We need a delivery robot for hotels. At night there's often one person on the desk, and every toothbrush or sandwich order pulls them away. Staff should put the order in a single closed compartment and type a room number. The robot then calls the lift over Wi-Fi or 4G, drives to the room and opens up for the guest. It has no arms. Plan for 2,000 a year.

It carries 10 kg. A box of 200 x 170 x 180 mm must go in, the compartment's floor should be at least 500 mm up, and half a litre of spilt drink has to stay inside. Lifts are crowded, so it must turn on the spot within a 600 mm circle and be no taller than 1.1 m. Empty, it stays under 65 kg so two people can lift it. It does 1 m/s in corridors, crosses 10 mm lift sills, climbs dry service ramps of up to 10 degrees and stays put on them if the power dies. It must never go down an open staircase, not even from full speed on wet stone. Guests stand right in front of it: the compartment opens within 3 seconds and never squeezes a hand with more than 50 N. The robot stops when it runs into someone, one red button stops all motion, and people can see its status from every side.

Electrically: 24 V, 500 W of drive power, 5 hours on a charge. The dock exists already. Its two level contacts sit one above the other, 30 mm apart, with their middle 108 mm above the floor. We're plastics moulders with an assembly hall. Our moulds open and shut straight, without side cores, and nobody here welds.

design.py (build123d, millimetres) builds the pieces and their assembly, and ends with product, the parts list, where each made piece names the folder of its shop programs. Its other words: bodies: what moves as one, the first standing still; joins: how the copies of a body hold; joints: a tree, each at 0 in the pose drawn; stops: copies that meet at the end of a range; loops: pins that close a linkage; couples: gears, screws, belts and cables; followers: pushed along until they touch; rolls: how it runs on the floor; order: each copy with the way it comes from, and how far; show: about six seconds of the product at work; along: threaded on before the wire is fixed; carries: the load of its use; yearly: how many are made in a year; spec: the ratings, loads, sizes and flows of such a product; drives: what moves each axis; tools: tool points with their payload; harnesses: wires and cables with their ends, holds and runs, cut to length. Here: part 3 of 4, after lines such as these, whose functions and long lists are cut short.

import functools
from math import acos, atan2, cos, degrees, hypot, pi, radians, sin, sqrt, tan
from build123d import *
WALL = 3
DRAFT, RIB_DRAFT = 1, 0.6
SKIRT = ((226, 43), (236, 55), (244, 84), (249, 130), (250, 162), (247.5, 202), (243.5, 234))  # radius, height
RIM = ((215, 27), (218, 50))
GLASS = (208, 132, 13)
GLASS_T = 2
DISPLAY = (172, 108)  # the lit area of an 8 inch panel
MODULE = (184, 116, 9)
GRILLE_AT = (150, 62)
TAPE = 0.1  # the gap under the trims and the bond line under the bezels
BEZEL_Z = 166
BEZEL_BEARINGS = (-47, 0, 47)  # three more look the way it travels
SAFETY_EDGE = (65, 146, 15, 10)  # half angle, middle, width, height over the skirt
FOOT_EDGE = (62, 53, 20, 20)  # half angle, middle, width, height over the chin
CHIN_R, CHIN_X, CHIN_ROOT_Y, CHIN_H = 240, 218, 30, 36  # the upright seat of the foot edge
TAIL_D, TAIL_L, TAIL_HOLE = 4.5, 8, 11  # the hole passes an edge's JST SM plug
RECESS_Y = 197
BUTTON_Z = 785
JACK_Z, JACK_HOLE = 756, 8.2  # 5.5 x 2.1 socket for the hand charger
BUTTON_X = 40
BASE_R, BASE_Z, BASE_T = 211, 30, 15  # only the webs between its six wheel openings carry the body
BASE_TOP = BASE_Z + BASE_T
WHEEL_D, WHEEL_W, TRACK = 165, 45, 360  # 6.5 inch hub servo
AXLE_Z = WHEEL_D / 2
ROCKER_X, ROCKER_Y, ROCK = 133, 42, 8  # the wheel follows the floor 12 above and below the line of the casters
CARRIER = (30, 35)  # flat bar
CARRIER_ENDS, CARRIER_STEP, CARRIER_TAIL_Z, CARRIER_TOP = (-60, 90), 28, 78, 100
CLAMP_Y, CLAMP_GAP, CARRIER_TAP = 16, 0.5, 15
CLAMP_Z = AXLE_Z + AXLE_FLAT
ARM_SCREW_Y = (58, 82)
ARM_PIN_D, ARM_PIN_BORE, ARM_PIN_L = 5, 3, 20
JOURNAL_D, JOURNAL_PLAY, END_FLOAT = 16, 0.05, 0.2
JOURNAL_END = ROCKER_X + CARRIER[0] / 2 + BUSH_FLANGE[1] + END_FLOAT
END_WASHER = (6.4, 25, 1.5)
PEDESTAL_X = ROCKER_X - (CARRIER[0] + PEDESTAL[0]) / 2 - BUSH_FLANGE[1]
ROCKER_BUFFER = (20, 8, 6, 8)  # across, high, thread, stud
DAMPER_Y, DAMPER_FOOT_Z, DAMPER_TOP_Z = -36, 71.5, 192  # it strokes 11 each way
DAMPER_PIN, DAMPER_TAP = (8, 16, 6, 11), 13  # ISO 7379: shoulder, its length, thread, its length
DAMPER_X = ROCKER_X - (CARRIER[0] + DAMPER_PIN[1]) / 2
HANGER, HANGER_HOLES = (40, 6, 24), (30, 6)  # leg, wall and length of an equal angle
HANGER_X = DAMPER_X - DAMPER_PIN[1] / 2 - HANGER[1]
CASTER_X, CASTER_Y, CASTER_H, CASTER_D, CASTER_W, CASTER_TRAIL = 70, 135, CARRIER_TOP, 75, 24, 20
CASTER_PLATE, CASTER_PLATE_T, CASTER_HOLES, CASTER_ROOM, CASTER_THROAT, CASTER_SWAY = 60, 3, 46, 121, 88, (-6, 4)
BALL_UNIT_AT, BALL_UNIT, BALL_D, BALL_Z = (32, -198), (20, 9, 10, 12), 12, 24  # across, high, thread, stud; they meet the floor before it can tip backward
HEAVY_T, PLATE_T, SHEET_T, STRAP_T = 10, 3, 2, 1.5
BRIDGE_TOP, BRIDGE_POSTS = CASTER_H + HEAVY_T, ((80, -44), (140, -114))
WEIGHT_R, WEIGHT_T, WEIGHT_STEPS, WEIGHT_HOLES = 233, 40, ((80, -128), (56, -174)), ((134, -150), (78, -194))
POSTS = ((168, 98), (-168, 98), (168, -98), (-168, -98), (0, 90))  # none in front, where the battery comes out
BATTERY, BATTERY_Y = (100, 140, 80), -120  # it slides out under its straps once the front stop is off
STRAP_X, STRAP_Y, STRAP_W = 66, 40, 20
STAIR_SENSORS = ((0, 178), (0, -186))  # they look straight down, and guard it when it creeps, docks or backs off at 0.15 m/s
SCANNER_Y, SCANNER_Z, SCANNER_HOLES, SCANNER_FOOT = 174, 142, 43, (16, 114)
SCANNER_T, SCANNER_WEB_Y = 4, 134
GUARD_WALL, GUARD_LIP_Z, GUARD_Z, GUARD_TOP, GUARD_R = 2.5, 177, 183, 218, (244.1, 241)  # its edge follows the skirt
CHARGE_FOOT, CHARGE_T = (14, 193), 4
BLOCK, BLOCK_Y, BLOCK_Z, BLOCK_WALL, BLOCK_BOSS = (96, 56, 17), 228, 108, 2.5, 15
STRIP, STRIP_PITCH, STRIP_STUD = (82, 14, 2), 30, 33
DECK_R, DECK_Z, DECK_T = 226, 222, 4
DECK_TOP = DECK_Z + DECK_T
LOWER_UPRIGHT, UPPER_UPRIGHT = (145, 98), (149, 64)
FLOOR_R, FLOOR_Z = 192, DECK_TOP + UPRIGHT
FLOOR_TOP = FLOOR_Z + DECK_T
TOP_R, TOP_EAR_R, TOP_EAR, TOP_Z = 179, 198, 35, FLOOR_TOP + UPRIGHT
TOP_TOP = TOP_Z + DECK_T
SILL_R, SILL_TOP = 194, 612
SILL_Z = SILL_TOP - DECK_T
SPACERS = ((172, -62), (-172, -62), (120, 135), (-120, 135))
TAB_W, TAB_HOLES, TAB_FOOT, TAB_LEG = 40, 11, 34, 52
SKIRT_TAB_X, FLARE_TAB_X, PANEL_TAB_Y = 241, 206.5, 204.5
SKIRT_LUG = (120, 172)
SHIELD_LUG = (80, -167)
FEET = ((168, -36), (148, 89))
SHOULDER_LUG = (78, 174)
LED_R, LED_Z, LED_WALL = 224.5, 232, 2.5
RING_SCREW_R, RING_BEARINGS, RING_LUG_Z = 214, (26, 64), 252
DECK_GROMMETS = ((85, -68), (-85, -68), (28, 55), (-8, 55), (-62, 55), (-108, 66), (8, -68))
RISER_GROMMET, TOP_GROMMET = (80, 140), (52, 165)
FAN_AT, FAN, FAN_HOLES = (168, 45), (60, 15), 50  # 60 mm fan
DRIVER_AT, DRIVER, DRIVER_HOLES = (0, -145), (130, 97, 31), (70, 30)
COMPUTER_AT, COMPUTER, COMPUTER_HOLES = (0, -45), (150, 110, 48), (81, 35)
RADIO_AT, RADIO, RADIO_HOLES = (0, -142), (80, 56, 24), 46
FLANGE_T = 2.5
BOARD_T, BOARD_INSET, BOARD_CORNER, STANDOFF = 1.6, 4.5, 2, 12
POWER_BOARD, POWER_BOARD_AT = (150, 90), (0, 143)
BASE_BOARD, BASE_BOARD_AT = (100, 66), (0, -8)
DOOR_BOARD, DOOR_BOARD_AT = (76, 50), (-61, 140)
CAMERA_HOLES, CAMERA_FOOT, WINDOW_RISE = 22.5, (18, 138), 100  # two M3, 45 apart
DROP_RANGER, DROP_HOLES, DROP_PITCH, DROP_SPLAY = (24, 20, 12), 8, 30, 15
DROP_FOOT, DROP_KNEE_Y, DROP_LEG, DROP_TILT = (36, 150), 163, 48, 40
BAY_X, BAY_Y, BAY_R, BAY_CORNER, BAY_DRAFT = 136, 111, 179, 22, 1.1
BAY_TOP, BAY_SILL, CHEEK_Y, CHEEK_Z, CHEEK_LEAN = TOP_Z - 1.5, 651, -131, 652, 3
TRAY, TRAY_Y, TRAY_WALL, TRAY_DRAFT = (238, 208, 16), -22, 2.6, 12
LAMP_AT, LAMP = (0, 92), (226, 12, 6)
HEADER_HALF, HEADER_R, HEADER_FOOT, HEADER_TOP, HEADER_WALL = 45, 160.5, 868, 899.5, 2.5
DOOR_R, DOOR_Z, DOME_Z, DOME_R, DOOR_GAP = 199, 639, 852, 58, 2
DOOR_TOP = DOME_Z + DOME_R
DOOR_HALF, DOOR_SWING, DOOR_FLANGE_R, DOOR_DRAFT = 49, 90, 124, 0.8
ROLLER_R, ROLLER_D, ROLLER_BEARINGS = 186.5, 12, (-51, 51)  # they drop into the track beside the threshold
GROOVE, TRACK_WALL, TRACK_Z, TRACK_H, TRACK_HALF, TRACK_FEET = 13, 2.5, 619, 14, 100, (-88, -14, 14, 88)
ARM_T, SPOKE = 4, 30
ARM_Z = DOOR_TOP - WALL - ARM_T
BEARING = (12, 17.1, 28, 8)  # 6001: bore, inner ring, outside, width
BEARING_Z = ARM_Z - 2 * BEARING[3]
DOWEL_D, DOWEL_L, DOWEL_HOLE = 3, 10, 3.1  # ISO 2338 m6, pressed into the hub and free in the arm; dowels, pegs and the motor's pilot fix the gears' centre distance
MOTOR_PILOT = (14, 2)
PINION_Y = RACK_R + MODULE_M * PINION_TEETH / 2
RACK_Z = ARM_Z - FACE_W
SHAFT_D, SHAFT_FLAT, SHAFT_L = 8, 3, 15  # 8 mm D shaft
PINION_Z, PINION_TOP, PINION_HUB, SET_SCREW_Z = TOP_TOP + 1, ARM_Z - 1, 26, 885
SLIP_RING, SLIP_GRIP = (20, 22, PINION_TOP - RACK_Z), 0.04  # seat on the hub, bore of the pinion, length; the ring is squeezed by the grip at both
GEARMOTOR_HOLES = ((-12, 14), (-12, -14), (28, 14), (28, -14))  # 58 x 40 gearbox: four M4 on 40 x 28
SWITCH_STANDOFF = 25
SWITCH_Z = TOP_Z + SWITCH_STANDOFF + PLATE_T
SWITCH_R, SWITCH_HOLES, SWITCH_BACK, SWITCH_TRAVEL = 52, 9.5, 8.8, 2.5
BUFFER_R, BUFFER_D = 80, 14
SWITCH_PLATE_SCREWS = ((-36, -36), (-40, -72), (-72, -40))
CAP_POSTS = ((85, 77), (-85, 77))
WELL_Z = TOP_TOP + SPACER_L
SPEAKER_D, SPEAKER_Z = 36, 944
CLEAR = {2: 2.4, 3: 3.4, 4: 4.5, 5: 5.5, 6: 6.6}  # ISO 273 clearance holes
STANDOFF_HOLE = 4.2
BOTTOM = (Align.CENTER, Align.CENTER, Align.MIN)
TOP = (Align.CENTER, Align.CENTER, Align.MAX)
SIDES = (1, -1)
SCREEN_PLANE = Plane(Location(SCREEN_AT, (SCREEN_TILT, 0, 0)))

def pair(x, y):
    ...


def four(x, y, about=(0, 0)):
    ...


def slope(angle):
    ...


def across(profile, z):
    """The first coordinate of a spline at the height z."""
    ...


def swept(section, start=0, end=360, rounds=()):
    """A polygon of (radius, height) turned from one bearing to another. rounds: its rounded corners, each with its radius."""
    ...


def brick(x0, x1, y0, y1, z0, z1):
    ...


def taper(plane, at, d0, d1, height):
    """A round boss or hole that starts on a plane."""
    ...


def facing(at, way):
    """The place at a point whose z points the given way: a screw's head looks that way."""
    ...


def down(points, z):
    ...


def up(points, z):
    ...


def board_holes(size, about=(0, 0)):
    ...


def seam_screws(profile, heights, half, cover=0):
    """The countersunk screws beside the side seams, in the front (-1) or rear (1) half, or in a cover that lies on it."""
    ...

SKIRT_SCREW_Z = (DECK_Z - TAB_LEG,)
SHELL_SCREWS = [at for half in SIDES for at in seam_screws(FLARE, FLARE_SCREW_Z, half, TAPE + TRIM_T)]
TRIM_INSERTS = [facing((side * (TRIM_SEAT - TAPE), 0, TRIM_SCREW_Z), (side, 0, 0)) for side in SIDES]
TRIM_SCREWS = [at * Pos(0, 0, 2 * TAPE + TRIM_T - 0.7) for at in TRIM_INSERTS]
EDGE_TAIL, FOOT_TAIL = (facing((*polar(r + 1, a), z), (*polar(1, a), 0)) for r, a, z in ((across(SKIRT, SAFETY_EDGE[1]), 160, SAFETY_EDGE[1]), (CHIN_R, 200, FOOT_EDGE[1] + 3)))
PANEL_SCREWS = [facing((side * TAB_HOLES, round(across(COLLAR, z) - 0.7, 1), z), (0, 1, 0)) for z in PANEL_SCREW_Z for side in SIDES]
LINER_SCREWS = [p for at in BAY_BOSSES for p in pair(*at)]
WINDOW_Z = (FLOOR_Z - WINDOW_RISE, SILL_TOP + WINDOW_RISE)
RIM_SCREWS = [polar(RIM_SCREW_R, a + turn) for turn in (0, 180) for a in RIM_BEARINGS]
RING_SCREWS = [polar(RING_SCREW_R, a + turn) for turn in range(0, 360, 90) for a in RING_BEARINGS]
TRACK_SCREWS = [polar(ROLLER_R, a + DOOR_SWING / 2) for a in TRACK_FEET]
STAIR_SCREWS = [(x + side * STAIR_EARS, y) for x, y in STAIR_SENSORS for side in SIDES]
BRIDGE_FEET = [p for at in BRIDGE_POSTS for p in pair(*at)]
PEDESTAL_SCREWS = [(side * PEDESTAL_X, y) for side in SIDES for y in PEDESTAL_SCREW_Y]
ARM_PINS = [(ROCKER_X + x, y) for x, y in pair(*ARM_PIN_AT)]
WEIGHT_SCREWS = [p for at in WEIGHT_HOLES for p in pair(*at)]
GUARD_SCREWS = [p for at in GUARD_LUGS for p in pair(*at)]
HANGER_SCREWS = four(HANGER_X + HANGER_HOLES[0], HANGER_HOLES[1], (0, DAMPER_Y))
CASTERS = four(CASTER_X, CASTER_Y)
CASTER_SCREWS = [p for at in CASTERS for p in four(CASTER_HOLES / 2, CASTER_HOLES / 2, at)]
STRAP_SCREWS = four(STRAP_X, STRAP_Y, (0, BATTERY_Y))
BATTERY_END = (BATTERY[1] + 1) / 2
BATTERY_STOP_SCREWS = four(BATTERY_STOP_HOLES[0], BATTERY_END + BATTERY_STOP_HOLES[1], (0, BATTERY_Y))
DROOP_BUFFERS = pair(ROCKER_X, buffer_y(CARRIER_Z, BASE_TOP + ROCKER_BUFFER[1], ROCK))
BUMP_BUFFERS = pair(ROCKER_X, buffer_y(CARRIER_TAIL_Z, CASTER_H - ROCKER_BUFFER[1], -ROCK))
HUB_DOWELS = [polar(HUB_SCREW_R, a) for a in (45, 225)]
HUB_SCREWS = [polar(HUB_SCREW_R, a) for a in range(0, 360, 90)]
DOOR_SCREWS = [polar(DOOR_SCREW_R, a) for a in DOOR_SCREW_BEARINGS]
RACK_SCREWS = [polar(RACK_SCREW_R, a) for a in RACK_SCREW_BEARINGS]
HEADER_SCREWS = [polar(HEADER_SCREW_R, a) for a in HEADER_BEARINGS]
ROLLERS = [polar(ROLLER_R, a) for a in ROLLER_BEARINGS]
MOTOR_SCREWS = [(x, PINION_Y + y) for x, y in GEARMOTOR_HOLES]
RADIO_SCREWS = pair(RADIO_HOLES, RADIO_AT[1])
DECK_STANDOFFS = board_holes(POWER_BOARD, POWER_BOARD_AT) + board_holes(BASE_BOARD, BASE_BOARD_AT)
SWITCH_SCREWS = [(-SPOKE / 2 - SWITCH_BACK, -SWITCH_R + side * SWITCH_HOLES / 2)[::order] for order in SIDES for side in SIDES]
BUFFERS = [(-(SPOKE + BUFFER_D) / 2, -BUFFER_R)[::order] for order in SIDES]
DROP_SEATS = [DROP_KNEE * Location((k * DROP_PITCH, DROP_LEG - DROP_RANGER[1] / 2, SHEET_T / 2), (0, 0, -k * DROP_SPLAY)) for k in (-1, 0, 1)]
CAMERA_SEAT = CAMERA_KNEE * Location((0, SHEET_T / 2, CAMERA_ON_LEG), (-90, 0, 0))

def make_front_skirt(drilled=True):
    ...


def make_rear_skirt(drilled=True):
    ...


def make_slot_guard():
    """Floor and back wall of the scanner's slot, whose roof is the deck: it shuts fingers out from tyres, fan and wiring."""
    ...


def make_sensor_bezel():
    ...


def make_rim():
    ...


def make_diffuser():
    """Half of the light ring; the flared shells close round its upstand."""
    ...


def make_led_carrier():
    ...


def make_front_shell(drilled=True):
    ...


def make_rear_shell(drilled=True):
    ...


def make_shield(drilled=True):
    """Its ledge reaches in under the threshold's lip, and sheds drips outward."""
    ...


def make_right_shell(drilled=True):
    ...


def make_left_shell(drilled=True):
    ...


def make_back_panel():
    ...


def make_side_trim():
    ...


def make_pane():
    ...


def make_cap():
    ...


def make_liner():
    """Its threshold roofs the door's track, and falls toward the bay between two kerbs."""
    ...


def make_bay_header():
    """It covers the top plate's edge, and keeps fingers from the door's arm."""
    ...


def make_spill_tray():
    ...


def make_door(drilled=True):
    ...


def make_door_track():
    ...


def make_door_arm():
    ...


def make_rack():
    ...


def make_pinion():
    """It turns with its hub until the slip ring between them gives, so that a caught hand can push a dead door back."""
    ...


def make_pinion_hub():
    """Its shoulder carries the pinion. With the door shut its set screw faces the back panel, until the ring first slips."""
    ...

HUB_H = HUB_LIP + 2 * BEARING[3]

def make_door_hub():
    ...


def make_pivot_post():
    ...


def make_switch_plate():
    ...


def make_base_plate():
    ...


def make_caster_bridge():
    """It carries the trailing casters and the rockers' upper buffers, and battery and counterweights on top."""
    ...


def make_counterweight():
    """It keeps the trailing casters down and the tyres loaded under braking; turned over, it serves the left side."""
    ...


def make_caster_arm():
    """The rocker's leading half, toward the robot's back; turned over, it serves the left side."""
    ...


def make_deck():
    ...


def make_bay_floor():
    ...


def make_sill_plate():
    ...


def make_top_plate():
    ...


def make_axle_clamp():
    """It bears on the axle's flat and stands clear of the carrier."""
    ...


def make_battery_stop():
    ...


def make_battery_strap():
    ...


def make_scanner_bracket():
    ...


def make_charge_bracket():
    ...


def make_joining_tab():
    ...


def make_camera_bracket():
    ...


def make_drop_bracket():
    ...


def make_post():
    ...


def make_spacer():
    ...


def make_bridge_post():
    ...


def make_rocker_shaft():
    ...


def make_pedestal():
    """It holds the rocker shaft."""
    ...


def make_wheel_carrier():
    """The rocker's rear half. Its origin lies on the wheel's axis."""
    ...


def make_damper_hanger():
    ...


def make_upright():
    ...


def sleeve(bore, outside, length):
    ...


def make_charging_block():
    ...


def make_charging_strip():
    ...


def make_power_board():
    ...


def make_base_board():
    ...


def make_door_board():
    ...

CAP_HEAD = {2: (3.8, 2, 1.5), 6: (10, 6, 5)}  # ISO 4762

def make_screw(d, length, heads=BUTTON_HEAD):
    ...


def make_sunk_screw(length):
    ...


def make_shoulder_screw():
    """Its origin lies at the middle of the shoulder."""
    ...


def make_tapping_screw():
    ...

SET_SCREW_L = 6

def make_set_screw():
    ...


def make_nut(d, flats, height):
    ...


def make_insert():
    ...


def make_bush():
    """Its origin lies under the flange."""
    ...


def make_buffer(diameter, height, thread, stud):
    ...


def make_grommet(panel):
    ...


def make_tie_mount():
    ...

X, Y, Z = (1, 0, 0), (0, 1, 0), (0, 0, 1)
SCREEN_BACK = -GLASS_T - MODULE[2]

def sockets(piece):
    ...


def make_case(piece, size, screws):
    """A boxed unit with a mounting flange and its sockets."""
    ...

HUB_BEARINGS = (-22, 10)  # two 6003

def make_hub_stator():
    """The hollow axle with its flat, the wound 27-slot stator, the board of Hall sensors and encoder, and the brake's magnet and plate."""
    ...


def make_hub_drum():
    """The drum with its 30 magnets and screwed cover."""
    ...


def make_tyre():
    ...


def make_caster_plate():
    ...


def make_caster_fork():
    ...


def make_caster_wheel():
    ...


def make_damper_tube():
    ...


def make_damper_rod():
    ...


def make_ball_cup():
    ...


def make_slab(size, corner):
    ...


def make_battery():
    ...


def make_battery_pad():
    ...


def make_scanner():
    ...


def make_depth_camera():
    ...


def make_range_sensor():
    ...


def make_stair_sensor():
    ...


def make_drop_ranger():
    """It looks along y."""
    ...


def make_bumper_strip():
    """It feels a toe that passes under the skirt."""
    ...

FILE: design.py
def contact_edge(size, seat, tail):
    """A rubber switching edge on a seat, which gives its radius at each height, with the stub of its lead."""
    half, middle, width, height = size
    on_seat = lambda rise, out: (seat(middle + rise) + out, middle + rise)
    flank = [(width / 2, TAPE), (width / 2 - 1, height - 3), (width / 6, height)]
    with BuildPart() as edge:
        add(swept([on_seat(-rise, out) for rise, out in flank] + [on_seat(*at) for at in flank[::-1]], 180 - half, 180 + half))
        add(taper(Plane(tail), (0, 0), TAIL_D, TAIL_D, -TAIL_L))
    return edge.part


def make_safety_edge():
    """It stands out beyond the skirt's belly, and meets what overhangs the floor: a shin, a trolley's deck."""
    return contact_edge(SAFETY_EDGE, lambda z: across(SKIRT, z), EDGE_TAIL)


def make_foot_edge():
    """It stands out as far from the skirt's foot, and so is first to meet what stands on the floor: a shoe, a tray."""
    return contact_edge(FOOT_EDGE, lambda z: CHIN_R, FOOT_TAIL)


def make_led_strip():
    on_carrier = lambda rise, out: (LED_R - rise * slope(DRAFT) / 1.5 + out, LED_Z + rise)
    return swept([on_carrier(7, 0), on_carrier(7, 2), on_carrier(17, 2), on_carrier(17, 0)], 0.5, 359.5)


def make_fan_frame():
    with BuildPart() as frame:
        add(make_slab((FAN[0], *FAN), 4))
        Hole(FAN[0] / 2 - 1.5)
        with Locations(*four(FAN_HOLES / 2, FAN_HOLES / 2)):
            Hole(CLEAR[4] / 2)
        with PolarLocations(0, 2, angular_range=180):
            Box(FAN[0] - 1, 3, 2, align=BOTTOM)
        Cylinder(12, 2.5, align=BOTTOM)
        Cylinder(4, 11, align=BOTTOM)
    return frame.part


def make_fan_rotor():
    with BuildPart() as rotor:
        add(swept([(4.05, 2.8), (12, 2.8), (12, 14), (0, 14), (0, 11), (4.05, 11)]))
        with Locations((0, 0, 8.5)):
            with PolarLocations(18.5, 7):
                Box(17, 12, 1, rotation=(40, 0, 0))
    return rotor.part


def make_gearmotor():
    with BuildPart() as motor:
        with Locations((9, 0, -35)):
            add(make_slab((58, 40, 35), 4))
        with Locations((66, 0, -18)):
            Cylinder(15.5, 58, rotation=(0, 90, 0))
        Cylinder((MOTOR_PILOT[0] - 0.05) / 2, MOTOR_PILOT[1], align=BOTTOM)
        add(swept([(0, MOTOR_PILOT[1]), (4.03, MOTOR_PILOT[1]), (4.03, -8), (15.5, -8), (15.5, -15.1), (4.03, -15.1), (4.03, -30), (0, -30)]), mode=Mode.SUBTRACT)
        with Locations(*GEARMOTOR_HOLES):
            Hole(4 / 2, 8)
    return motor.part


def make_gearmotor_shaft():
    r = SHAFT_D / 2
    with BuildPart() as shaft:
        add(swept([(0, SHAFT_L), (r, SHAFT_L), (r, -8.1), (15, -8.1), (15, -15), (r, -15), (r, -29.5), (0, -29.5)]))
        add(brick(SHAFT_FLAT, SHAFT_D, -r, r, 3, SHAFT_L), mode=Mode.SUBTRACT)
    return shaft.part


def make_end_switch():
    with BuildPart() as switch:
        add(brick(-11.7, -1.5, -9.9, 9.9, 0, 6.4))
        add([brick(-15, -11.7, y - 0.3, y + 0.3, 1.8, 4.6) for y in (-4, 4)])
        add(brick(-8.5, -1.5, -1.45, 1.45, 1.75, 4.65), mode=Mode.SUBTRACT)
        with Locations(*((-SWITCH_BACK, side * SWITCH_HOLES / 2) for side in SIDES)):
            Hole(CLEAR[2] / 2)
    return switch.part


def make_switch_plunger():
    return brick(-7, 0, -1.4, 1.4, 1.8, 4.6)


def make_roller_stud():
    return swept([(0, 9), (2, 9), (2, 0), (3.5, 0), (3.5, -4.4), (2.5, -4.4), (2.5, -12.6), (3.5, -12.6), (3.5, -13.4), (0, -13.4)])


BUTTON_BODY, BUTTON_TABS = 28, 8


def make_button(diameter, collar, bore=0):
    with BuildPart() as button:
        Cylinder(diameter / 2, BUTTON_BODY, align=TOP)
        Cylinder(diameter / 2 + 2, collar, align=BOTTOM)
        with Locations(*down(pair(BUTTON_TABS / 2, 0), -BUTTON_BODY)):
            Box(0.5, 2.8, 7, align=TOP)
        if bore:
            Hole(bore / 2, 14)
    return button.part


JACK_L = 13


def make_charging_socket():
    with BuildPart() as jack:
        add(swept([(0, 2), (5, 2), (5, 0), (4, 0), (4, -8), (3.25, -8), (3.25, -JACK_L), (0, -JACK_L)]))
        with Locations((0, 0, 2)):
            Hole(5.6 / 2, 10)
    return jack.part


def make_stop_mushroom():
    return swept([(0, -10), (6, -10), (6, 12), (17, 12), (17, 18), (13, 22), (0, 24)])


def make_screen():
    with BuildPart() as screen:
        with Locations((0, 0, -GLASS_T)):
            add(make_slab((*GLASS[:2], GLASS_T), GLASS[2]))
        with Locations((0, 0, SCREEN_BACK)):
            add(make_slab(MODULE, 5))
        Box(DISPLAY[0] + 2.4, DISPLAY[1] + 2.4, 1, align=TOP, mode=Mode.SUBTRACT)
        add(sockets("Screen"), mode=Mode.SUBTRACT)
    return screen.part


def make_display():
    return brick(-DISPLAY[0] / 2, DISPLAY[0] / 2, -DISPLAY[1] / 2, DISPLAY[1] / 2, -1, 0)


def make_speaker():
    r = SPEAKER_D / 2
    return swept([(0, -3), (r - 2, 0), (r, 0), (r, -4), (9, -6), (9, -12), (0, -12)])


# ---------------------------------------------------------------- places
HALVES = [Rot(0, 0, 0), Rot(0, 0, 180)]
QUARTERS = [Rot(0, 0, a) for a in range(0, 360, 90)]
FLIP = Rot(0, 180, 0)
HUBS = [side * Pos(TRACK / 2, 0, AXLE_Z) for side in HALVES]
BLOCK_PLACE = Location((0, BLOCK_Y, BLOCK_Z), (-90, 0, 0))
STUDS, STRIP_NUT_H = four(STRIP_STUD, STRIP_PITCH / 2), 3.2
CAMERA_FEET = [Pos(0, CAMERA_FOOT[1], FLOOR_Z) * FLIP, Pos(0, CAMERA_FOOT[1], SILL_TOP)]
DROP_PLACE = Pos(0, DROP_FOOT[1], SILL_Z) * FLIP
BEZELS = [Rot(0, 0, turn + a) for turn in (180, 0) for a in BEZEL_BEARINGS]
BUTTONS = [Location((x, RECESS_Y, BUTTON_Z), (-90, 0, 0)) for x in (0, BUTTON_X, -BUTTON_X)]
JACK_PLACE = Location((0, RECESS_Y, JACK_Z), (-90, 0, 0))
DAMPERS = pair(DAMPER_X, DAMPER_Y)
SWITCHES = [Pos(-SPOKE / 2, -SWITCH_R, SWITCH_Z), Location((-SWITCH_R, -SPOKE / 2, SWITCH_Z), (0, 0, DOOR_SWING))]
SIDEWAYS = [Rot(0, 0, -90), Rot(0, 0, 90)]
PANEL_TAB_SCREWS = pair(TAB_HOLES, PANEL_TAB_Y - TAB_FOOT)
FLARE_TAB_SCREWS = four(FLARE_TAB_X - TAB_FOOT, TAB_HOLES)
PIVOT_WASHER = (5.3, 15, 2)  # DIN 7349


def on_shaft(x, way):
    return facing((x, ROCKER_Y, AXLE_Z), (way, 0, 0))


def on_liner(x, z):
    return Location((x, BAY_Y - (BAY_TOP - z) * slope(BAY_DRAFT), z), (-90 - BAY_DRAFT, 0, 0))


PLACES = {
    "Ball cup": up(pair(*BALL_UNIT_AT), BASE_Z),
    "Anti-tip ball": down(pair(*BALL_UNIT_AT), BALL_Z),
    "Bridge post": down(BRIDGE_FEET, BASE_TOP),
    "Bridge screw": down(BRIDGE_FEET, BRIDGE_TOP),
    "Counterweight": [Pos(0, 0, BRIDGE_TOP), Pos(0, 0, BRIDGE_TOP + WEIGHT_T) * FLIP],
    "Weight screw": down(WEIGHT_SCREWS, BRIDGE_TOP + WEIGHT_T),

    "Damper tube": down(DAMPERS, DAMPER_TOP_Z),
    "Damper rod": up(DAMPERS, DAMPER_FOOT_Z),
    "Damper screw": [facing((x, y, z), (way * x, 0, 0)) for z, way in ((DAMPER_FOOT_Z, -1), (DAMPER_TOP_Z, 1)) for x, y in DAMPERS],
    "Damper hanger": [Pos(0, DAMPER_Y) * side * Location((HANGER_X, 0, DECK_Z), (180, 0, 0)) for side in HALVES],
    "Hanger screw": up(HANGER_SCREWS, DECK_Z - HANGER[1]),
    "Guard screw": up(GUARD_SCREWS, GUARD_TOP - GUARD_WALL),
    "Caster plate": down(CASTERS, 0),
    "Caster wheel": [Pos(x, y + CASTER_TRAIL, CASTER_D / 2) for x, y in CASTERS],
    "Caster screw": up(CASTER_SCREWS, CASTER_H - CASTER_PLATE_T),
    "Pedestal": down(pair(PEDESTAL_X, 0), BASE_TOP),
    "Pedestal screw": up(PEDESTAL_SCREWS, BASE_Z),
    "Shaft set screw": down(pair(PEDESTAL_X, ROCKER_Y), AXLE_Z + (JOURNAL_D - JOURNAL_PLAY) / 2 + SET_SCREW_L),
    "Wheel carrier": down(pair(ROCKER_X, 0), AXLE_Z),
    "Rocker bush": [on_shaft(side * ROCKER_X + way * CARRIER[0] / 2, way) for side in SIDES for way in SIDES],
    "End washer": [on_shaft(side * JOURNAL_END, side) for side in SIDES],
    "End screw": [on_shaft(side * (JOURNAL_END + END_WASHER[2]), side) for side in SIDES],
    "Caster arm": [Pos(0, 0, CARRIER_TOP), Pos(0, 0, CARRIER_TOP + HEAVY_T) * FLIP],
    "Arm pin": down([(side * x, y) for side in SIDES for x, y in ARM_PINS], CARRIER_TOP + HEAVY_T - ARM_PIN_L),
    "Arm screw": down([(side * ROCKER_X, y) for side in SIDES for y in ARM_SCREW_Y], CARRIER_TOP + HEAVY_T),
    "Rocker buffer": down(DROOP_BUFFERS, BASE_TOP) + up(BUMP_BUFFERS, CASTER_H),
    "Axle clamp": down(pair(ROCKER_X, 0), CLAMP_Z),
    "Clamp screw": down([(side * ROCKER_X, end * CLAMP_Y) for side in SIDES for end in SIDES], CLAMP_Z + HEAVY_T),
    "Hub bearing": [hub * Location((x, 0, 0), (0, 90, 0)) for hub in HUBS for x in HUB_BEARINGS],
    "Battery strap": down([(0, BATTERY_Y + side * STRAP_Y) for side in SIDES], BRIDGE_TOP),
    "Strap screw": down(STRAP_SCREWS, BRIDGE_TOP + STRAP_T),
    "Battery stop": [Pos(0, BATTERY_Y, BRIDGE_TOP) * side * Pos(0, BATTERY_END) for side in HALVES],
    "Battery stop screw": down(BATTERY_STOP_SCREWS, BRIDGE_TOP + STRAP_T),
    "Stair sensor": down(STAIR_SENSORS, BASE_TOP),
    "Stair sensor screw": down(STAIR_SCREWS, BASE_TOP + FLANGE_T),
    "Scanner": [Pos(0, SCANNER_Y, SCANNER_Z)],
    "Scanner screw": up(four(SCANNER_HOLES / 2, SCANNER_HOLES / 2, (0, SCANNER_Y)), SCANNER_Z - SCANNER_T),
    "Scanner bracket screw": up(pair(*SCANNER_FOOT), DECK_Z - SCANNER_T),
    "Charge bracket screw": down(pair(*CHARGE_FOOT), BASE_TOP + CHARGE_T),
    "Charging strip": [BLOCK_PLACE * Pos(0, side * STRIP_PITCH / 2, BLOCK[2]) for side in SIDES],
    "Strip stud": [BLOCK_PLACE * at for at in up(STUDS, BLOCK[2] + STRIP[2])],
    "Strip nut": [BLOCK_PLACE * at for at in up(STUDS, BLOCK[2] - BLOCK_WALL)],
    "Terminal nut": [BLOCK_PLACE * at for at in up(STUDS[::3], BLOCK[2] - BLOCK_WALL - STRIP_NUT_H)],
    "Block screw": [BLOCK_PLACE * at for at in up(pair(BLOCK_BOSS, 0), -CHARGE_T)],
    "Post": down(POSTS, BASE_TOP),
    "Post screw": up([*POSTS, *BRIDGE_FEET], BASE_Z),
    "Deck screw": down(POSTS, DECK_TOP),
    "Deck grommet": down(DECK_GROMMETS, DECK_Z),
    "Deck standoff": down(DECK_STANDOFFS, DECK_Z),
    "Deck board screw": down(DECK_STANDOFFS, DECK_Z + STANDOFF + BOARD_T),
    "Servo driver": [Pos(*DRIVER_AT, DECK_TOP)],
    "Driver screw": down(four(*DRIVER_HOLES, DRIVER_AT), DECK_TOP + FLANGE_T),
    "Fan screw": down(four(FAN_HOLES / 2, FAN_HOLES / 2, FAN_AT), DECK_TOP + FAN[1]),
    "Upright": down(four(*LOWER_UPRIGHT), DECK_TOP) + down(four(*UPPER_UPRIGHT), FLOOR_TOP),
    "Upright screw": up(four(*LOWER_UPRIGHT), DECK_Z) + down(four(*LOWER_UPRIGHT), FLOOR_TOP) + up(four(*UPPER_UPRIGHT), FLOOR_Z) + down(four(*UPPER_UPRIGHT), TOP_TOP),
    "Joining tab": [side * at for at in (Pos(0, SKIRT_TAB_X, DECK_Z) * FLIP, Pos(0, FLARE_TAB_X, FLOOR_Z) * FLIP, Pos(0, FLARE_TAB_X, FLOOR_TOP)) for side in SIDEWAYS]
    + [Pos(0, PANEL_TAB_Y, SILL_TOP), Pos(0, PANEL_TAB_Y, TOP_Z) * FLIP],
    "Tab screw": up(four(SKIRT_TAB_X - TAB_FOOT, TAB_HOLES), DECK_Z - PLATE_T) + down(PANEL_TAB_SCREWS, SILL_TOP + PLATE_T) + up(PANEL_TAB_SCREWS, TOP_Z - PLATE_T),
    "Tab bolt": down(FLARE_TAB_SCREWS, FLOOR_TOP + PLATE_T),
    "Tab nut": up(FLARE_TAB_SCREWS, FLOOR_Z - PLATE_T),
    "Rim screw": up(RIM_SCREWS, RIM[0][1]),
    "Sensor bezel": BEZELS,
    "Range sensor": [at * Location((0, 0.5 - SKIRT[4][0], BEZEL_Z), (90, 0, 0)) for at in BEZELS],
    "Skirt lug screw": down(four(*SKIRT_LUG), DECK_TOP + WALL),
    "Skirt screw": [at for half in SIDES for at in seam_screws(SKIRT, SKIRT_SCREW_Z, half)],
    "Ring screw": down(RING_SCREWS, RING_LUG_Z + WALL),
    "Computer": [Pos(*COMPUTER_AT, FLOOR_Z) * FLIP],
    "Radio": [Pos(*RADIO_AT, FLOOR_Z) * FLIP],
    "Computer screw": up(four(*COMPUTER_HOLES, COMPUTER_AT) + RADIO_SCREWS, FLOOR_Z - FLANGE_T),
    "Depth camera": [foot * CAMERA_SEAT for foot in CAMERA_FEET],
    "Camera screw": [foot * CAMERA_SEAT * at for foot in CAMERA_FEET for at in up(pair(CAMERA_HOLES, 0), -SHEET_T)],
    "Camera bracket screw": [foot * at for foot in CAMERA_FEET for at in down(pair(CAMERA_FOOT[0], 0), SHEET_T)],
    "Drop ranger": [DROP_PLACE * seat for seat in DROP_SEATS],
    "Drop ranger screw": [DROP_PLACE * seat * at for seat in DROP_SEATS for at in up(pair(DROP_HOLES, 0), -SHEET_T)],
    "Drop bracket screw": up(pair(*DROP_FOOT), SILL_Z - SHEET_T),
    "Floor grommet": down(pair(*RISER_GROMMET), FLOOR_Z),
    "Sill grommet": down(pair(*RISER_GROMMET), SILL_Z),
    "Spacer": down(SPACERS, FLOOR_TOP) + down(CAP_POSTS, TOP_TOP),
    "Spacer screw": up(SPACERS, FLOOR_Z) + down(SPACERS, SILL_TOP),
    "Shield screw": down(pair(*SHIELD_LUG), SILL_TOP + WALL) + up(pair(*SHIELD_LUG), FLOOR_Z - WALL),
    "Foot screw": down([p for at in FEET for p in pair(*at)], SILL_TOP + WALL),
    "Shoulder screw": up(pair(*SHOULDER_LUG), TOP_Z - WALL),
    "Header screw": down(HEADER_SCREWS, TOP_TOP + HEADER_WALL),
    "Track screw": down(TRACK_SCREWS, TRACK_Z + TRACK_WALL),
    "Liner screw": up(LINER_SCREWS, FLOOR_Z),
    "Door bearing": [Pos(0, 0, BEARING_Z + k * BEARING[3]) for k in (0, 1)],
    "Pivot washer": [*up([(0, 0)], TOP_Z), Pos(0, 0, ARM_Z)],
    "Hub screw": down(HUB_SCREWS, ARM_Z + ARM_T),
    "Hub dowel": down(HUB_DOWELS, ARM_Z + ARM_T - DOWEL_L),
    "Rack screw": up(RACK_SCREWS, ARM_Z - WALL),
    "Door screw": down(DOOR_SCREWS, DOOR_TOP),
    "Roller stud": down(ROLLERS, DOOR_Z),
    "Roller": down(ROLLERS, DOOR_Z - 12.5),
    "Roller nut": down(ROLLERS, DOOR_Z + WALL),
    "Gearmotor screw": down(MOTOR_SCREWS, TOP_TOP),
    "Switch standoff": down(SWITCH_PLATE_SCREWS, TOP_Z),
    "Switch plate screw": down(SWITCH_PLATE_SCREWS, SWITCH_Z),
    "End switch": SWITCHES,
    "Switch plunger": [SWITCHES[0], SWITCHES[1] * Pos(SWITCH_TRAVEL, 0, 0)],
    "Switch screw": down(SWITCH_SCREWS, SWITCH_Z + 6.4),
    "Door buffer": down(BUFFERS, SWITCH_Z),
    "Door board standoff": up(board_holes(DOOR_BOARD, DOOR_BOARD_AT), TOP_TOP),
    "Door board screw": up(board_holes(DOOR_BOARD, DOOR_BOARD_AT), TOP_TOP - STANDOFF - BOARD_T),
    "Cap screw": down(CAP_POSTS, WELL_Z + WALL) + up(CAP_POSTS, TOP_Z),
    "Screen": [SCREEN_PLANE.location],
    "Speaker": down(pair(*GRILLE_AT), SPEAKER_Z),
    "Pane": [Location((0, RECESS_Y, z), (-90, 0, 0)) for z in WINDOW_Z],
    "Button nut": [at * Pos(0, 0, -WALL) * FLIP for at in BUTTONS[1:]],
    "Panel screw": PANEL_SCREWS,
    "Shell screw": SHELL_SCREWS,
    "Trim insert": TRIM_INSERTS,
    "Trim screw": TRIM_SCREWS,
    "Deck tie mount": up(pair(85, -15), DECK_Z) + down([(72, -5), (-85, 5)], DECK_TOP) + [Pos(-160, 25, DECK_TOP) * QUARTERS[1]] + up([(8, -130), (8, -175)], DECK_Z),
    "Floor tie mount": up([(60, 100), (-58, 78)], FLOOR_Z),
    "Scanner tie mount": up([(0, SCANNER_Y)], SCANNER_Z - SCANNER_T),
    "Liner tie mount": [on_liner(x, z) for x in (-80, 90) for z in (680, 770)],
    "Top tie mount": [Pos(-118, 10, TOP_TOP), Pos(-45, 170, TOP_TOP) * QUARTERS[1], Pos(-118, 95, TOP_TOP), Pos(16, 185, TOP_TOP) * QUARTERS[1]],
}


def placed(name, piece):
    return [at * piece for at in PLACES[name]]


if __name__ == "__main__":
    m3x6, m3x8, m5x12 = make_screw(3, 6), make_screw(3, 8), make_screw(5, 12)
    m4x6, m4x8, m4x10, m4x14 = (make_screw(4, length) for length in (6, 8, 10, 14))
    m6x10, m6x16, m6x20, m6x25 = (make_screw(6, length) for length in (10, 16, 20, 25))
    cap_m6x20, set_screw, sunk_m3x8 = make_screw(6, 20, CAP_HEAD), make_set_screw(), make_sunk_screw(8)
    sunk_m3x12, m4_locknut, tapping_screw = make_sunk_screw(12), make_nut(4, 7, 5), make_tapping_screw()
    grommet, tie_mount, standoff = make_grommet(DECK_T), make_tie_mount(), sleeve(3, STANDOFF_HOLE, STANDOFF)
    stator, drum, tyre, fork = make_hub_stator(), make_hub_drum(), make_tyre(), make_caster_fork()
    rim, led_carrier, diffuser, side_trim = make_rim(), make_led_carrier(), make_diffuser(), make_side_trim()
    camera_bracket, push_button = make_camera_bracket(), make_button(16, 2)
    assembly = Compound(children=[
        Location((0, 0, BASE_Z)) * make_base_plate(),  # Base plate-1
        *placed("Ball cup", make_ball_cup()),  # Ball cup
        *placed("Anti-tip ball", Solid.make_sphere(BALL_D / 2)),  # Anti-tip ball
        *placed("Bridge post", make_bridge_post()),  # Bridge post
        Location((0, 0, CASTER_H)) * make_caster_bridge(),  # Caster bridge-1
        *placed("Bridge screw", m6x20),  # Bridge screw
        *placed("Counterweight", make_counterweight()),  # Counterweight
        *placed("Weight screw", make_screw(6, 50, CAP_HEAD)),  # Weight screw
        *placed("Caster plate", make_caster_plate()),  # Caster plate
        *[at * HALVES[1] * fork for at in PLACES["Caster plate"]],  # Caster fork
        *placed("Caster wheel", make_caster_wheel()),  # Caster wheel
        *placed("Caster screw", m6x10),  # Caster screw
        *placed("Pedestal", make_pedestal()),  # Pedestal
        *placed("Pedestal screw", m6x25),  # Pedestal screw
        on_shaft(-JOURNAL_END, 1) * make_rocker_shaft(),  # Rocker shaft-1
        *placed("Shaft set screw", set_screw),  # Shaft set screw
        *placed("Wheel carrier", make_wheel_carrier()),  # Wheel carrier
        *placed("Rocker bush", make_bush()),  # Rocker bush
        *placed("End washer", sleeve(*END_WASHER)),  # End washer
        *placed("End screw", m6x10),  # End screw
        *placed("Caster arm", make_caster_arm()),  # Caster arm
        *placed("Arm pin", sleeve(ARM_PIN_BORE, ARM_PIN_D, ARM_PIN_L)),  # Arm pin
        *placed("Arm screw", cap_m6x20),  # Arm screw
        *placed("Rocker buffer", make_buffer(*ROCKER_BUFFER)),  # Rocker buffer
        *placed("Damper tube", make_damper_tube()),  # Damper tube
        *placed("Damper rod", make_damper_rod()),  # Damper rod
        *placed("Damper screw", make_shoulder_screw()),  # Damper screw
        *placed("Damper hanger", make_damper_hanger()),  # Damper hanger
        *placed("Hanger screw", m4x10),  # Hanger screw
        *placed("Axle clamp", make_axle_clamp()),  # Axle clamp
        *placed("Clamp screw", cap_m6x20),  # Clamp screw
        *[at * stator for at in HUBS],  # Hub stator
        *[at * drum for at in HUBS],  # Hub drum
        *[at * tyre for at in HUBS],  # Tyre
        *placed("Hub bearing", sleeve(17, 22.8, 10)),  # Hub bearing inner
        *placed("Hub bearing", sleeve(22.9, 35, 10)),  # Hub bearing outer
        Location((0, BATTERY_Y, BRIDGE_TOP)) * make_battery(),  # Battery-1
        Location((0, BATTERY_Y, BRIDGE_TOP + BATTERY[2])) * make_battery_pad(),  # Battery pad-1
        *placed("Battery stop", make_battery_stop()),  # Battery stop
        *placed("Battery stop screw", m4x10),  # Battery stop screw
        *placed("Battery strap", make_battery_strap()),  # Battery strap
        *placed("Strap screw", m4x10),  # Strap screw
        *placed("Stair sensor", make_stair_sensor()),  # Stair sensor
        *placed("Stair sensor screw", m3x8),  # Stair sensor screw
        Location() * make_slot_guard(),  # Slot guard-1
        *placed("Guard screw", m4x10),  # Guard screw
        Location((0, SCANNER_FOOT[1], DECK_Z)) * FLIP * make_scanner_bracket(),  # Scanner bracket-1
        *placed("Scanner", make_scanner()),  # Scanner
        *placed("Scanner screw", make_screw(3, 10)),  # Scanner screw
        *placed("Scanner bracket screw", m4x8),  # Scanner bracket screw
        Location((0, CHARGE_FOOT[1], BASE_TOP)) * make_charge_bracket(),  # Charge bracket-1
        *placed("Charge bracket screw", m4x10),  # Charge bracket screw
        BLOCK_PLACE * make_charging_block(),  # Charging block-1
        *placed("Charging strip", make_charging_strip()),  # Charging strip
        *placed("Strip stud", Solid.make_cylinder(4 / 2, 15)),  # Strip stud
        *placed("Strip nut", make_nut(4, 7, STRIP_NUT_H)),  # Strip nut
        *placed("Terminal nut", m4_locknut),  # Terminal nut
        *placed("Block screw", tapping_screw),  # Block screw
        *placed("Post", make_post()),  # Post
        *placed("Post screw", m6x25),  # Post screw
        Location((0, 0, DECK_Z)) * make_deck(),  # Deck-1
        *placed("Deck screw", m6x16),  # Deck screw
        *placed("Deck grommet", grommet),  # Deck grommet
        *placed("Deck standoff", standoff),  # Deck standoff
        Location((*POWER_BOARD_AT, DECK_Z + STANDOFF)) * make_power_board(),  # Power board-1
        Location((*BASE_BOARD_AT, DECK_Z + STANDOFF)) * make_base_board(),  # Base board-1
        *placed("Deck board screw", m3x6),  # Deck board screw
        *placed("Servo driver", make_case("Servo driver", DRIVER, four(*DRIVER_HOLES))),  # Servo driver
        *placed("Driver screw", m3x6),  # Driver screw
        Location((*FAN_AT, DECK_TOP)) * make_fan_frame(),  # Fan frame-1
        Location((*FAN_AT, DECK_TOP)) * make_fan_rotor(),  # Fan rotor-1
        *placed("Fan screw", make_screw(4, 20)),  # Fan screw
        *placed("Upright", make_upright()),  # Upright
        *placed("Upright screw", make_screw(5, 16)),  # Upright screw
        *placed("Joining tab", make_joining_tab()),  # Joining tab
        *placed("Tab screw", m4x8),  # Tab screw
        *placed("Tab bolt", make_screw(4, 16)),  # Tab bolt
        *placed("Tab nut", m4_locknut),  # Tab nut
        *[at * rim for at in HALVES],  # Rim
        *placed("Rim screw", m4x10),  # Rim screw
        Location() * make_bumper_strip(),  # Bumper strip-1
        Location() * make_front_skirt(),  # Front skirt-1
        Location() * make_rear_skirt(),  # Rear skirt-1
        Location() * make_safety_edge(),  # Safety edge-1
        Location() * make_foot_edge(),  # Foot edge-1
        *placed("Sensor bezel", make_sensor_bezel()),  # Sensor bezel
        *placed("Range sensor", make_range_sensor()),  # Range sensor
        *placed("Skirt lug screw", m4x8),  # Skirt lug screw
        *placed("Skirt screw", sunk_m3x12),  # Skirt screw
        *[at * led_carrier for at in QUARTERS],  # LED carrier
        Location() * make_led_strip(),  # LED strip-1
        *[at * diffuser for at in SIDEWAYS],  # Diffuser
        *placed("Ring screw", make_screw(4, 35)),  # Ring screw
        Location((0, 0, FLOOR_Z)) * make_bay_floor(),  # Bay floor-1
        *placed("Computer", make_case("Computer", COMPUTER, four(*COMPUTER_HOLES))),  # Computer
        *placed("Radio", make_case("Radio", RADIO, pair(RADIO_HOLES, 0))),  # Radio
        *placed("Computer screw", m3x6),  # Computer screw
        *[at * camera_bracket for at in CAMERA_FEET],  # Camera bracket
        *placed("Depth camera", make_depth_camera()),  # Depth camera
        *placed("Camera screw", m3x8),  # Camera screw
        *placed("Camera bracket screw", m4x6),  # Camera bracket screw
        *placed("Floor grommet", grommet),  # Floor grommet
        *placed("Spacer", make_spacer()),  # Spacer
        *placed("Spacer screw", m5x12),  # Spacer screw
        Location((0, 0, SILL_Z)) * make_sill_plate(),  # Sill plate-1
        *placed("Sill grommet", grommet),  # Sill grommet
        DROP_PLACE * make_drop_bracket(),  # Drop bracket-1
        *placed("Drop ranger", make_drop_ranger()),  # Drop ranger
        *placed("Drop ranger screw", m3x8),  # Drop ranger screw
        *placed("Drop bracket screw", m4x6),  # Drop bracket screw
        Location() * make_shield(),  # Shield-1
        *placed("Shield screw", m4x8),  # Shield screw
        Location() * make_right_shell(),  # Right shell-1
        Location() * make_left_shell(),  # Left shell-1
        *placed("Trim insert", make_insert()),  # Trim insert
        *placed("Foot screw", m4x8),  # Foot screw
        Rot(0, 0, DOOR_SWING / 2) * make_door_track(),  # Door track-1
        *placed("Track screw", m4x14),  # Track screw
        Location() * make_liner(),  # Liner-1
        *placed("Liner screw", tapping_screw),  # Liner screw
        Location((0, TRAY_Y, FLOOR_TOP + WALL)) * make_spill_tray(),  # Spill tray-1
        Location((0, 0, TOP_Z)) * make_top_plate(),  # Top plate-1
        *placed("Shoulder screw", m4x8),  # Shoulder screw
        Location() * make_bay_header(),  # Bay header-1
        *placed("Header screw", m3x6),  # Header screw
        Location((*TOP_GROMMET, TOP_Z)) * grommet,  # Top grommet-1
        Location((*LAMP_AT, TOP_Z - LAMP[2])) * make_slab(LAMP, 2),  # Bay lamp-1
        Location((0, 0, TOP_TOP)) * make_pivot_post(),  # Pivot post-1
        *placed("Door bearing", sleeve(BEARING[0], BEARING[1], BEARING[3])),  # Door bearing inner
        *placed("Door bearing", sleeve(BEARING[1] + 0.1, BEARING[2], BEARING[3])),  # Door bearing outer
        *placed("Pivot washer", sleeve(*PIVOT_WASHER)),  # Pivot washer
        Location((0, 0, TOP_Z - PIVOT_WASHER[2]), (180, 0, 0)) * make_screw(5, 40),  # Pivot bolt-1
        Location((0, 0, ARM_Z + PIVOT_WASHER[2])) * make_nut(5, 8, 6.2),  # Pivot nut-1
        Location((0, 0, ARM_Z - HUB_H)) * make_door_hub(),  # Door hub-1
        Location((0, 0, ARM_Z)) * make_door_arm(),  # Door arm-1
        *placed("Hub dowel", Solid.make_cylinder(DOWEL_D / 2, DOWEL_L)),  # Hub dowel
        *placed("Hub screw", m4x14),  # Hub screw
        Location((0, 0, RACK_Z)) * make_rack(),  # Curved rack-1
        *placed("Rack screw", m4x8),  # Rack screw
        Location() * make_door(),  # Door-1
        *placed("Door screw", m4x8),  # Door screw
        *placed("Roller stud", make_roller_stud()),  # Roller stud
        *placed("Roller", sleeve(5.06, ROLLER_D, 8)),  # Roller
        *placed("Roller nut", m4_locknut),  # Roller nut
        Location((0, PINION_Y, TOP_Z)) * make_gearmotor(),  # Gearmotor-1
        Location((0, PINION_Y, TOP_Z), (0, 0, 90)) * make_gearmotor_shaft(),  # Gearmotor shaft-1
        *placed("Gearmotor screw", m4x10),  # Gearmotor screw
        Location((0, PINION_Y, RACK_Z)) * make_pinion_hub(),  # Pinion hub-1
        Location((0, PINION_Y, RACK_Z)) * sleeve(SLIP_RING[0] - SLIP_GRIP, SLIP_RING[1] + SLIP_GRIP, SLIP_RING[2]),  # Slip ring-1
        Location((0, PINION_Y, RACK_Z)) * make_pinion(),  # Pinion-1
        facing((0, PINION_Y + SHAFT_FLAT + SET_SCREW_L, SET_SCREW_Z), Y) * set_screw,  # Pinion screw-1
        *placed("Switch standoff", sleeve(3, STANDOFF_HOLE, SWITCH_STANDOFF)),  # Switch standoff
        Location((0, 0, SWITCH_Z - PLATE_T)) * make_switch_plate(),  # Switch plate-1
        *placed("Switch plate screw", m3x8),  # Switch plate screw
        *placed("End switch", make_end_switch()),  # End switch
        *placed("Switch plunger", make_switch_plunger()),  # Switch plunger
        *placed("Switch screw", make_screw(2, 10, CAP_HEAD)),  # Switch screw
        *placed("Door buffer", make_buffer(BUFFER_D, 8, 3, 6)),  # Door buffer
        *placed("Door board standoff", standoff),  # Door board standoff
        Location((*DOOR_BOARD_AT, TOP_TOP - STANDOFF)) * FLIP * make_door_board(),  # Door board-1
        *placed("Door board screw", m3x6),  # Door board screw
        Location() * make_cap(),  # Cap-1
        *placed("Cap screw", m5x12),  # Cap screw
        *placed("Speaker", make_speaker()),  # Speaker
        *placed("Screen", make_screen()),  # Screen
        *placed("Screen", make_display()),  # Display
        Location() * make_back_panel(),  # Back panel-1
        *placed("Panel screw", make_sunk_screw(10)),  # Panel screw
        *placed("Pane", make_pane()),  # Pane
        BUTTONS[0] * make_button(22, 8, 12.2),  # Stop button-1
        BUTTONS[0] * make_stop_mushroom(),  # Stop mushroom-1
        BUTTONS[0] * Pos(0, 0, -WALL) * FLIP * make_nut(22, 25, 3),  # Stop button nut-1
        BUTTONS[1] * push_button,  # Power button-1
        BUTTONS[2] * push_button,  # Release button-1
        *placed("Button nut", make_nut(16, 19, 3)),  # Button nut
        JACK_PLACE * make_charging_socket(),  # Charging socket-1
        JACK_PLACE * Pos(0, 0, -WALL) * FLIP * make_nut(8, 10, 2),  # Socket nut-1
        Location() * make_front_shell(),  # Front shell-1
        Location() * make_rear_shell(),  # Rear shell-1
        *placed("Shell screw", sunk_m3x12),  # Shell screw
        *[at * side_trim for at in SIDEWAYS[::-1]],  # Side trim
        *placed("Trim screw", sunk_m3x8),  # Trim screw
        *placed("Deck tie mount", tie_mount),  # Deck tie mount
        *placed("Floor tie mount", tie_mount),  # Floor tie mount
        *placed("Scanner tie mount", tie_mount),  # Scanner tie mount
        *placed("Liner tie mount", tie_mount),  # Liner tie mount
        *placed("Top tie mount", tie_mount),  # Top tie mount
    ])


# ---------------------------------------------------------------- bill of pieces
WHITE, BLACK, ZINC = "#f4f4f2 plastic", "#101012 plastic", "zinc steel"
MADE = {
    ("ABS", WHITE): ("Front skirt", "Rear skirt", "Sensor bezel", "Front shell", "Rear shell", "Right shell", "Left shell", "LED carrier"),
    ("ABS", BLACK): ("Rim", "Shield", "Door", "Cap", "Back panel", "Side trim", "Bay header", "Slot guard"),
    ("ABS V0", BLACK): ("Charging block",),
    ("ABS", "light grey plastic"): ("Liner", "Spill tray"),
    ("PC", "#b4f5ee plastic"): ("Diffuser",),
    ("acrylic", "clear"): ("Pane",),
    ("acetal (POM)", BLACK): ("Door track", "Curved rack"),
    ("mild steel S235", ZINC): ("Base plate", "Pedestal", "Caster bridge", "Counterweight", "Caster arm", "Axle clamp", "Damper hanger", "Deck", "Door arm", "Switch plate", "Scanner bracket", "Charge bracket", "Joining tab"),
    ("steel DC01", ZINC): ("Battery stop", "Battery strap", "Camera bracket", "Drop bracket"),
    ("aluminium 5052-H32", "aluminium"): ("Bay floor", "Sill plate", "Top plate"),
    ("aluminium 6061-T6", "aluminium"): ("Wheel carrier", "Door hub"),
    ("aluminium 6063-T6", "aluminium"): ("Upright",),
    ("free-cutting steel 11SMnPb30", ZINC): ("Post", "Bridge post", "Spacer", "Pivot post", "Pinion", "Pinion hub"),
    ("stainless steel 303", "stainless steel"): ("Rocker shaft",),
    ("foam", "black foam"): ("Battery pad",),
    ("brass C260", "nickel"): ("Charging strip",),
}

# Screws without a locknut carry a thread-locking patch.
STANDARD = {
    "ISO4762 M2x10": ("Switch screw",),
    "ISO4762 M6x20": ("Clamp screw", "Arm screw"),
    "ISO4762 M6x50": ("Weight screw",),
    "ISO4026 M5x6": ("Pinion screw", "Shaft set screw"),
    "ISO7380 M3x6": ("Deck board screw", "Door board screw", "Driver screw", "Computer screw", "Header screw"),
    "ISO7380 M3x8": ("Stair sensor screw", "Drop ranger screw", "Camera screw", "Switch plate screw"),
    "ISO7380 M3x10": ("Scanner screw",),
    "ISO7380 M4x6": ("Drop bracket screw", "Camera bracket screw"),
    "ISO7380 M4x8": ("Skirt lug screw", "Shield screw", "Foot screw", "Shoulder screw", "Tab screw", "Rack screw", "Door screw", "Scanner bracket screw"),
    "ISO7380 M4x10": ("Strap screw", "Battery stop screw", "Rim screw", "Hanger screw", "Guard screw", "Charge bracket screw", "Gearmotor screw"),
    "ISO7380 M4x14": ("Track screw", "Hub screw"),
    "ISO7380 M4x16": ("Tab bolt",),
    "ISO7380 M4x20": ("Fan screw",),
    "ISO7380 M4x35": ("Ring screw",),
    "ISO7380 M5x12": ("Spacer screw", "Cap screw"),
    "ISO7380 M5x16": ("Upright screw",),
    "ISO7380 M5x40": ("Pivot bolt",),
    "ISO7380 M6x10": ("Caster screw", "End screw"),
    "ISO7380 M6x16": ("Deck screw",),
    "ISO7380 M6x20": ("Bridge screw",),
    "ISO7380 M6x25": ("Pedestal screw", "Post screw"),
    "ISO10642 M3x8": ("Trim screw",),
    "ISO10642 M3x10": ("Panel screw",),
    "ISO10642 M3x12": ("Skirt screw", "Shell screw"),
    "TAPPING 2.9x13": ("Block screw", "Liner screw"),
    "JACK 5.5x2.1": ("Charging socket",),
    "ISO10511 M4": ("Tab nut", "Roller nut", "Terminal nut"),
    "ISO7040 M5": ("Pivot nut",),
    "ISO4032 M4": ("Strip nut",),
    "ISO2338 3x10": ("Hub dowel",),
    "INSERT M3x4": ("Trim insert",),
    "STUD M4x15": ("Strip stud",),
    "STANDOFF M3x12": ("Deck standoff", "Door board standoff"),
    "STANDOFF M3x25": ("Switch standoff",),
    "BEARING 6001": ("Door bearing inner", "Door bearing outer"),
}


def thread(d, pitch, at, z0, z1, male=False):
    return {"male": male, "d": d, "pitch": pitch, "from": [*at, z0], "to": [*at, z1]}


def unit(name, grams, finish, material, *threads):
    return {"bought": name, "grams": grams, "finish": finish, "material": material, **({"threads": list(threads)} if threads else {})}


HUB_MOTOR = "6.5 inch hub servo motor 24 V 250 W 6.5 N m, with Hall sensors, 1024-line encoder and spring-applied brake of 6 N m"
CASTER = "swivel castor 75 mm, polyurethane tread, ball swivel, 60 kg"
DAMPER = "hydraulic damper 15 x 6 with 8 mm eyes, stroke 25, 2.5 N s/mm each way, relief at 400 N"
BALL_ROLLER = "ball transfer unit, 12 mm ball, M10 stud, 25 kg"
GEARMOTOR = "worm gear motor 58 x 40, 24 V 6 W, 290:1, 22 rpm, 1 N m, holds 7 N m"
END_SWITCH = "microswitch 20 x 10 x 6.4 with short lever, 4 mm stroke, trips at 1.5, 30 V 0.1 A"
ROLLER = "stud roller 12 x 8, acetal tyre, M4"
FAN_UNIT = "brushless fan motor with impeller 60 x 15, 12 V 1.2 W"
SCREEN = "8 inch touch screen module with its own processor and amplifier, 12 V 10 W"
STOP = "emergency stop switch 22 mm, normally closed, 30 V 3 A"
BOUGHT = {
    "Hub stator": unit(HUB_MOTOR, 1700, "copper", "steel"),
    "Hub drum": unit(HUB_MOTOR, 1300, "dark grey paint", "aluminium"),
    "Tyre": unit(HUB_MOTOR, 450, "black rubber", "rubber"),
    "Hub bearing inner": unit(HUB_MOTOR, 12, "steel", "steel"),
    "Hub bearing outer": unit(HUB_MOTOR, 27, "steel", "steel"),
    "Rocker bush": unit("flanged sintered bronze bush 16 x 20 x 12, ISO 2795", 11, "bronze", "sintered bronze"),
    "End washer": unit("mudguard washer 6.4 x 25 x 1.5", 5.4, ZINC, "steel"),
    "Arm pin": unit("slotted spring pin ISO 8752 5 x 20", 2, "blackened steel", "steel"),
    "Rocker buffer": unit("rubber buffer 20 x 8 with M6 stud", 9, "black rubber", "rubber", thread(6, 1, (0, 0), 0, -ROCKER_BUFFER[3], True)),
    "Damper tube": unit(DAMPER, 70, "black paint", "steel"),
    "Damper rod": unit(DAMPER, 25, "chrome", "steel"),
    "Damper screw": unit("shoulder screw ISO 7379 8 x 16, M6", 14, "blackened steel", "steel", thread(6, 1, (0, 0), -DAMPER_PIN[1] / 2, -DAMPER_PIN[1] / 2 - DAMPER_PIN[3], True)),
    "Ball cup": unit(BALL_ROLLER, 18, ZINC, "steel", thread(10, 1.5, (0, 0), 0, -BALL_UNIT[3], True)),
    "Anti-tip ball": unit(BALL_ROLLER, 7, "steel", "steel"),
    "Caster plate": unit(CASTER, 115, ZINC, "steel"),
    "Caster fork": unit(CASTER, 115, ZINC, "steel"),
    "Caster wheel": unit(CASTER, 130, "grey plastic", "PA6"),
    "Battery": unit("lithium-ion battery pack 7S5P 24 V 17.5 Ah, with 35 A protection board and thermistor", 2200, "#2a6fd0 plastic", "PVC"),
    "Stair sensor": unit("infrared drop sensor 5 V 0.1 W", 6, "black plastic", "ABS"),
    "Drop ranger": unit("time-of-flight drop sensor, 2 m, 100 Hz, 5 V 0.2 W", 8, "black plastic", "ABS", *(thread(3, 0.5, at, 0, 8) for at in pair(DROP_HOLES, 0))),
    "Safety edge": unit("self-adhesive safety edge switch 15 x 10, 570 long, 8k2 end resistor, trips at 10 N after 2 mm, gives 6 mm", 70, "light grey rubber", "rubber"),
    "Foot edge": unit("self-adhesive safety edge switch 20 x 20, 520 long, 8k2 end resistor, trips at 15 N after 3 mm, gives 12 mm", 130, "light grey rubber", "rubber"),
    "Range sensor": unit("ultrasonic range sensor 5 V 0.1 W", 10, "#e4e4e2 plastic", "ABS"),
    "Bumper strip": unit("self-adhesive ribbon switch 19 x 3, 530 long, 8k2 end resistor", 50, "black rubber", "rubber"),
    "Scanner": unit("2D laser scanner 25 m, USB 5 V 2.5 W", 190, "black plastic", "aluminium", *(thread(3, 0.5, at, 0, 8) for at in four(SCANNER_HOLES / 2, SCANNER_HOLES / 2))),
    "Depth camera": unit("stereo depth camera 90 x 25 x 25, USB 5 V 2 W", 75, "dark grey paint", "aluminium", *(thread(3, 0.5, at, 0, 8) for at in pair(CAMERA_HOLES, 0))),
    "Servo driver": unit("two-channel hub servo driver 24 V, 15 A a channel, CAN, with dynamic braking", 430, "black paint", "aluminium"),
    "Computer": unit("fanless navigation computer 12 V 25 W", 1100, "dark grey paint", "aluminium"),
    "Radio": unit("4G and Wi-Fi modem with two antennas, USB 5 V 3 W", 190, "black paint", "aluminium"),
    "Fan frame": unit(FAN_UNIT, 30, "black plastic", "PBT-GF30"),
    "Fan rotor": unit(FAN_UNIT, 15, "black plastic", "PBT-GF30"),
    "LED strip": unit("self-adhesive addressable RGB LED strip 12 V 10 W, 10 x 1410", 45, "white plastic", "silicone"),
    "Bay lamp": unit("self-adhesive LED light bar 12 V 2 W", 25, "white plastic", "aluminium"),
    "Gearmotor": unit(GEARMOTOR, 310, "steel", "zinc", *(thread(4, 0.7, at, 0, -8) for at in GEARMOTOR_HOLES)),
    "Gearmotor shaft": unit(GEARMOTOR, 50, "steel", "steel"),
    "End switch": unit(END_SWITCH, 2, "black plastic", "PBT-GF30"),
    "Switch plunger": unit(END_SWITCH, 0.1, "red plastic", "acetal (POM)"),
    "Door buffer": unit("rubber buffer 14 x 8 with M3 stud", 3, "black rubber", "rubber", thread(3, 0.5, (0, 0), 0, -6, True)),
    "Roller stud": unit(ROLLER, 4, "steel", "steel", thread(4, 0.7, (0, 0), 0, 9, True)),
    "Roller": unit(ROLLER, 1, "white plastic", "acetal (POM)"),
    "Pivot washer": unit("heavy washer DIN 7349 M5", 2.4, ZINC, "steel"),
    "Slip ring": unit("tolerance ring 20 x 22 x 7, slips at 1.6 to 2.4 N m", 2, "steel", "steel"),
    "Screen": unit(SCREEN, 400, "#08080a plastic", "glass"),
    "Display": unit(SCREEN, 45, "#c4f0fa plastic", "glass"),
    "Speaker": unit("loudspeaker 36 mm, 4 ohm 3 W", 22, "black paint", "steel"),
    "Stop button": unit(STOP, 28, "yellow plastic", "PA6", thread(22, 1, (0, 0), 0, -BUTTON_BODY, True)),
    "Stop mushroom": unit(STOP, 10, "red plastic", "PA6"),
    "Stop button nut": unit("panel nut M22 x 1", 4, "nickel", "brass", thread(22, 1, (0, 0), 0, 3)),
    **{f"{job} button": unit(f"{kind} push switch 16 mm, normally open, 30 V 2 A", 16, "stainless steel", "stainless steel", thread(16, 1, (0, 0), 0, -BUTTON_BODY, True))
       for job, kind in (("Power", "latching"), ("Release", "momentary"))},
    "Button nut": unit("panel nut M16 x 1", 3, "nickel", "brass", thread(16, 1, (0, 0), 0, 3)),
    "Socket nut": unit("panel nut M8 x 1", 0.6, "nickel", "brass", thread(8, 1, (0, 0), 0, 2)),
    **{f"{plate} grommet": unit("rubber grommet 24 in 28, for 4 mm sheet", 3, "black rubber", "rubber") for plate in ("Deck", "Floor", "Sill", "Top")},
    **{f"{on} tie mount": unit("self-adhesive cable tie mount 19 x 19", 1, "white plastic", "PA6") for on in ("Deck", "Floor", "Scanner", "Liner", "Top")},
}
PIECES = {
    **{name: {"folder": name.lower().replace(" ", "_"), "material": material, "finish": finish} for (material, finish), names in MADE.items() for name in names},
    **{name: {"folder": name.lower().replace(" ", "_"), "material": "FR4", "finish": "green plastic"} for name in ("Power board", "Base board", "Door board")},
    **{name: {"bought": standard} for standard, names in STANDARD.items() for name in names},
    **BOUGHT,
}


# ---------------------------------------------------------------- bodies, joins and joints
def copies(name, *numbers):
    return [f"{name}-{k}" for k in numbers or range(1, len(PLACES.get(name, [0])) + 1)]


def joint(name, kind, on, at, axis, **more):
    return {"name": name, "type": kind, "on": on, "moves": name, "at": list(at), "axis": list(axis), **more}


WHEELS = (("right", 1, 1), ("left", 2, -1))  # name, copy, side
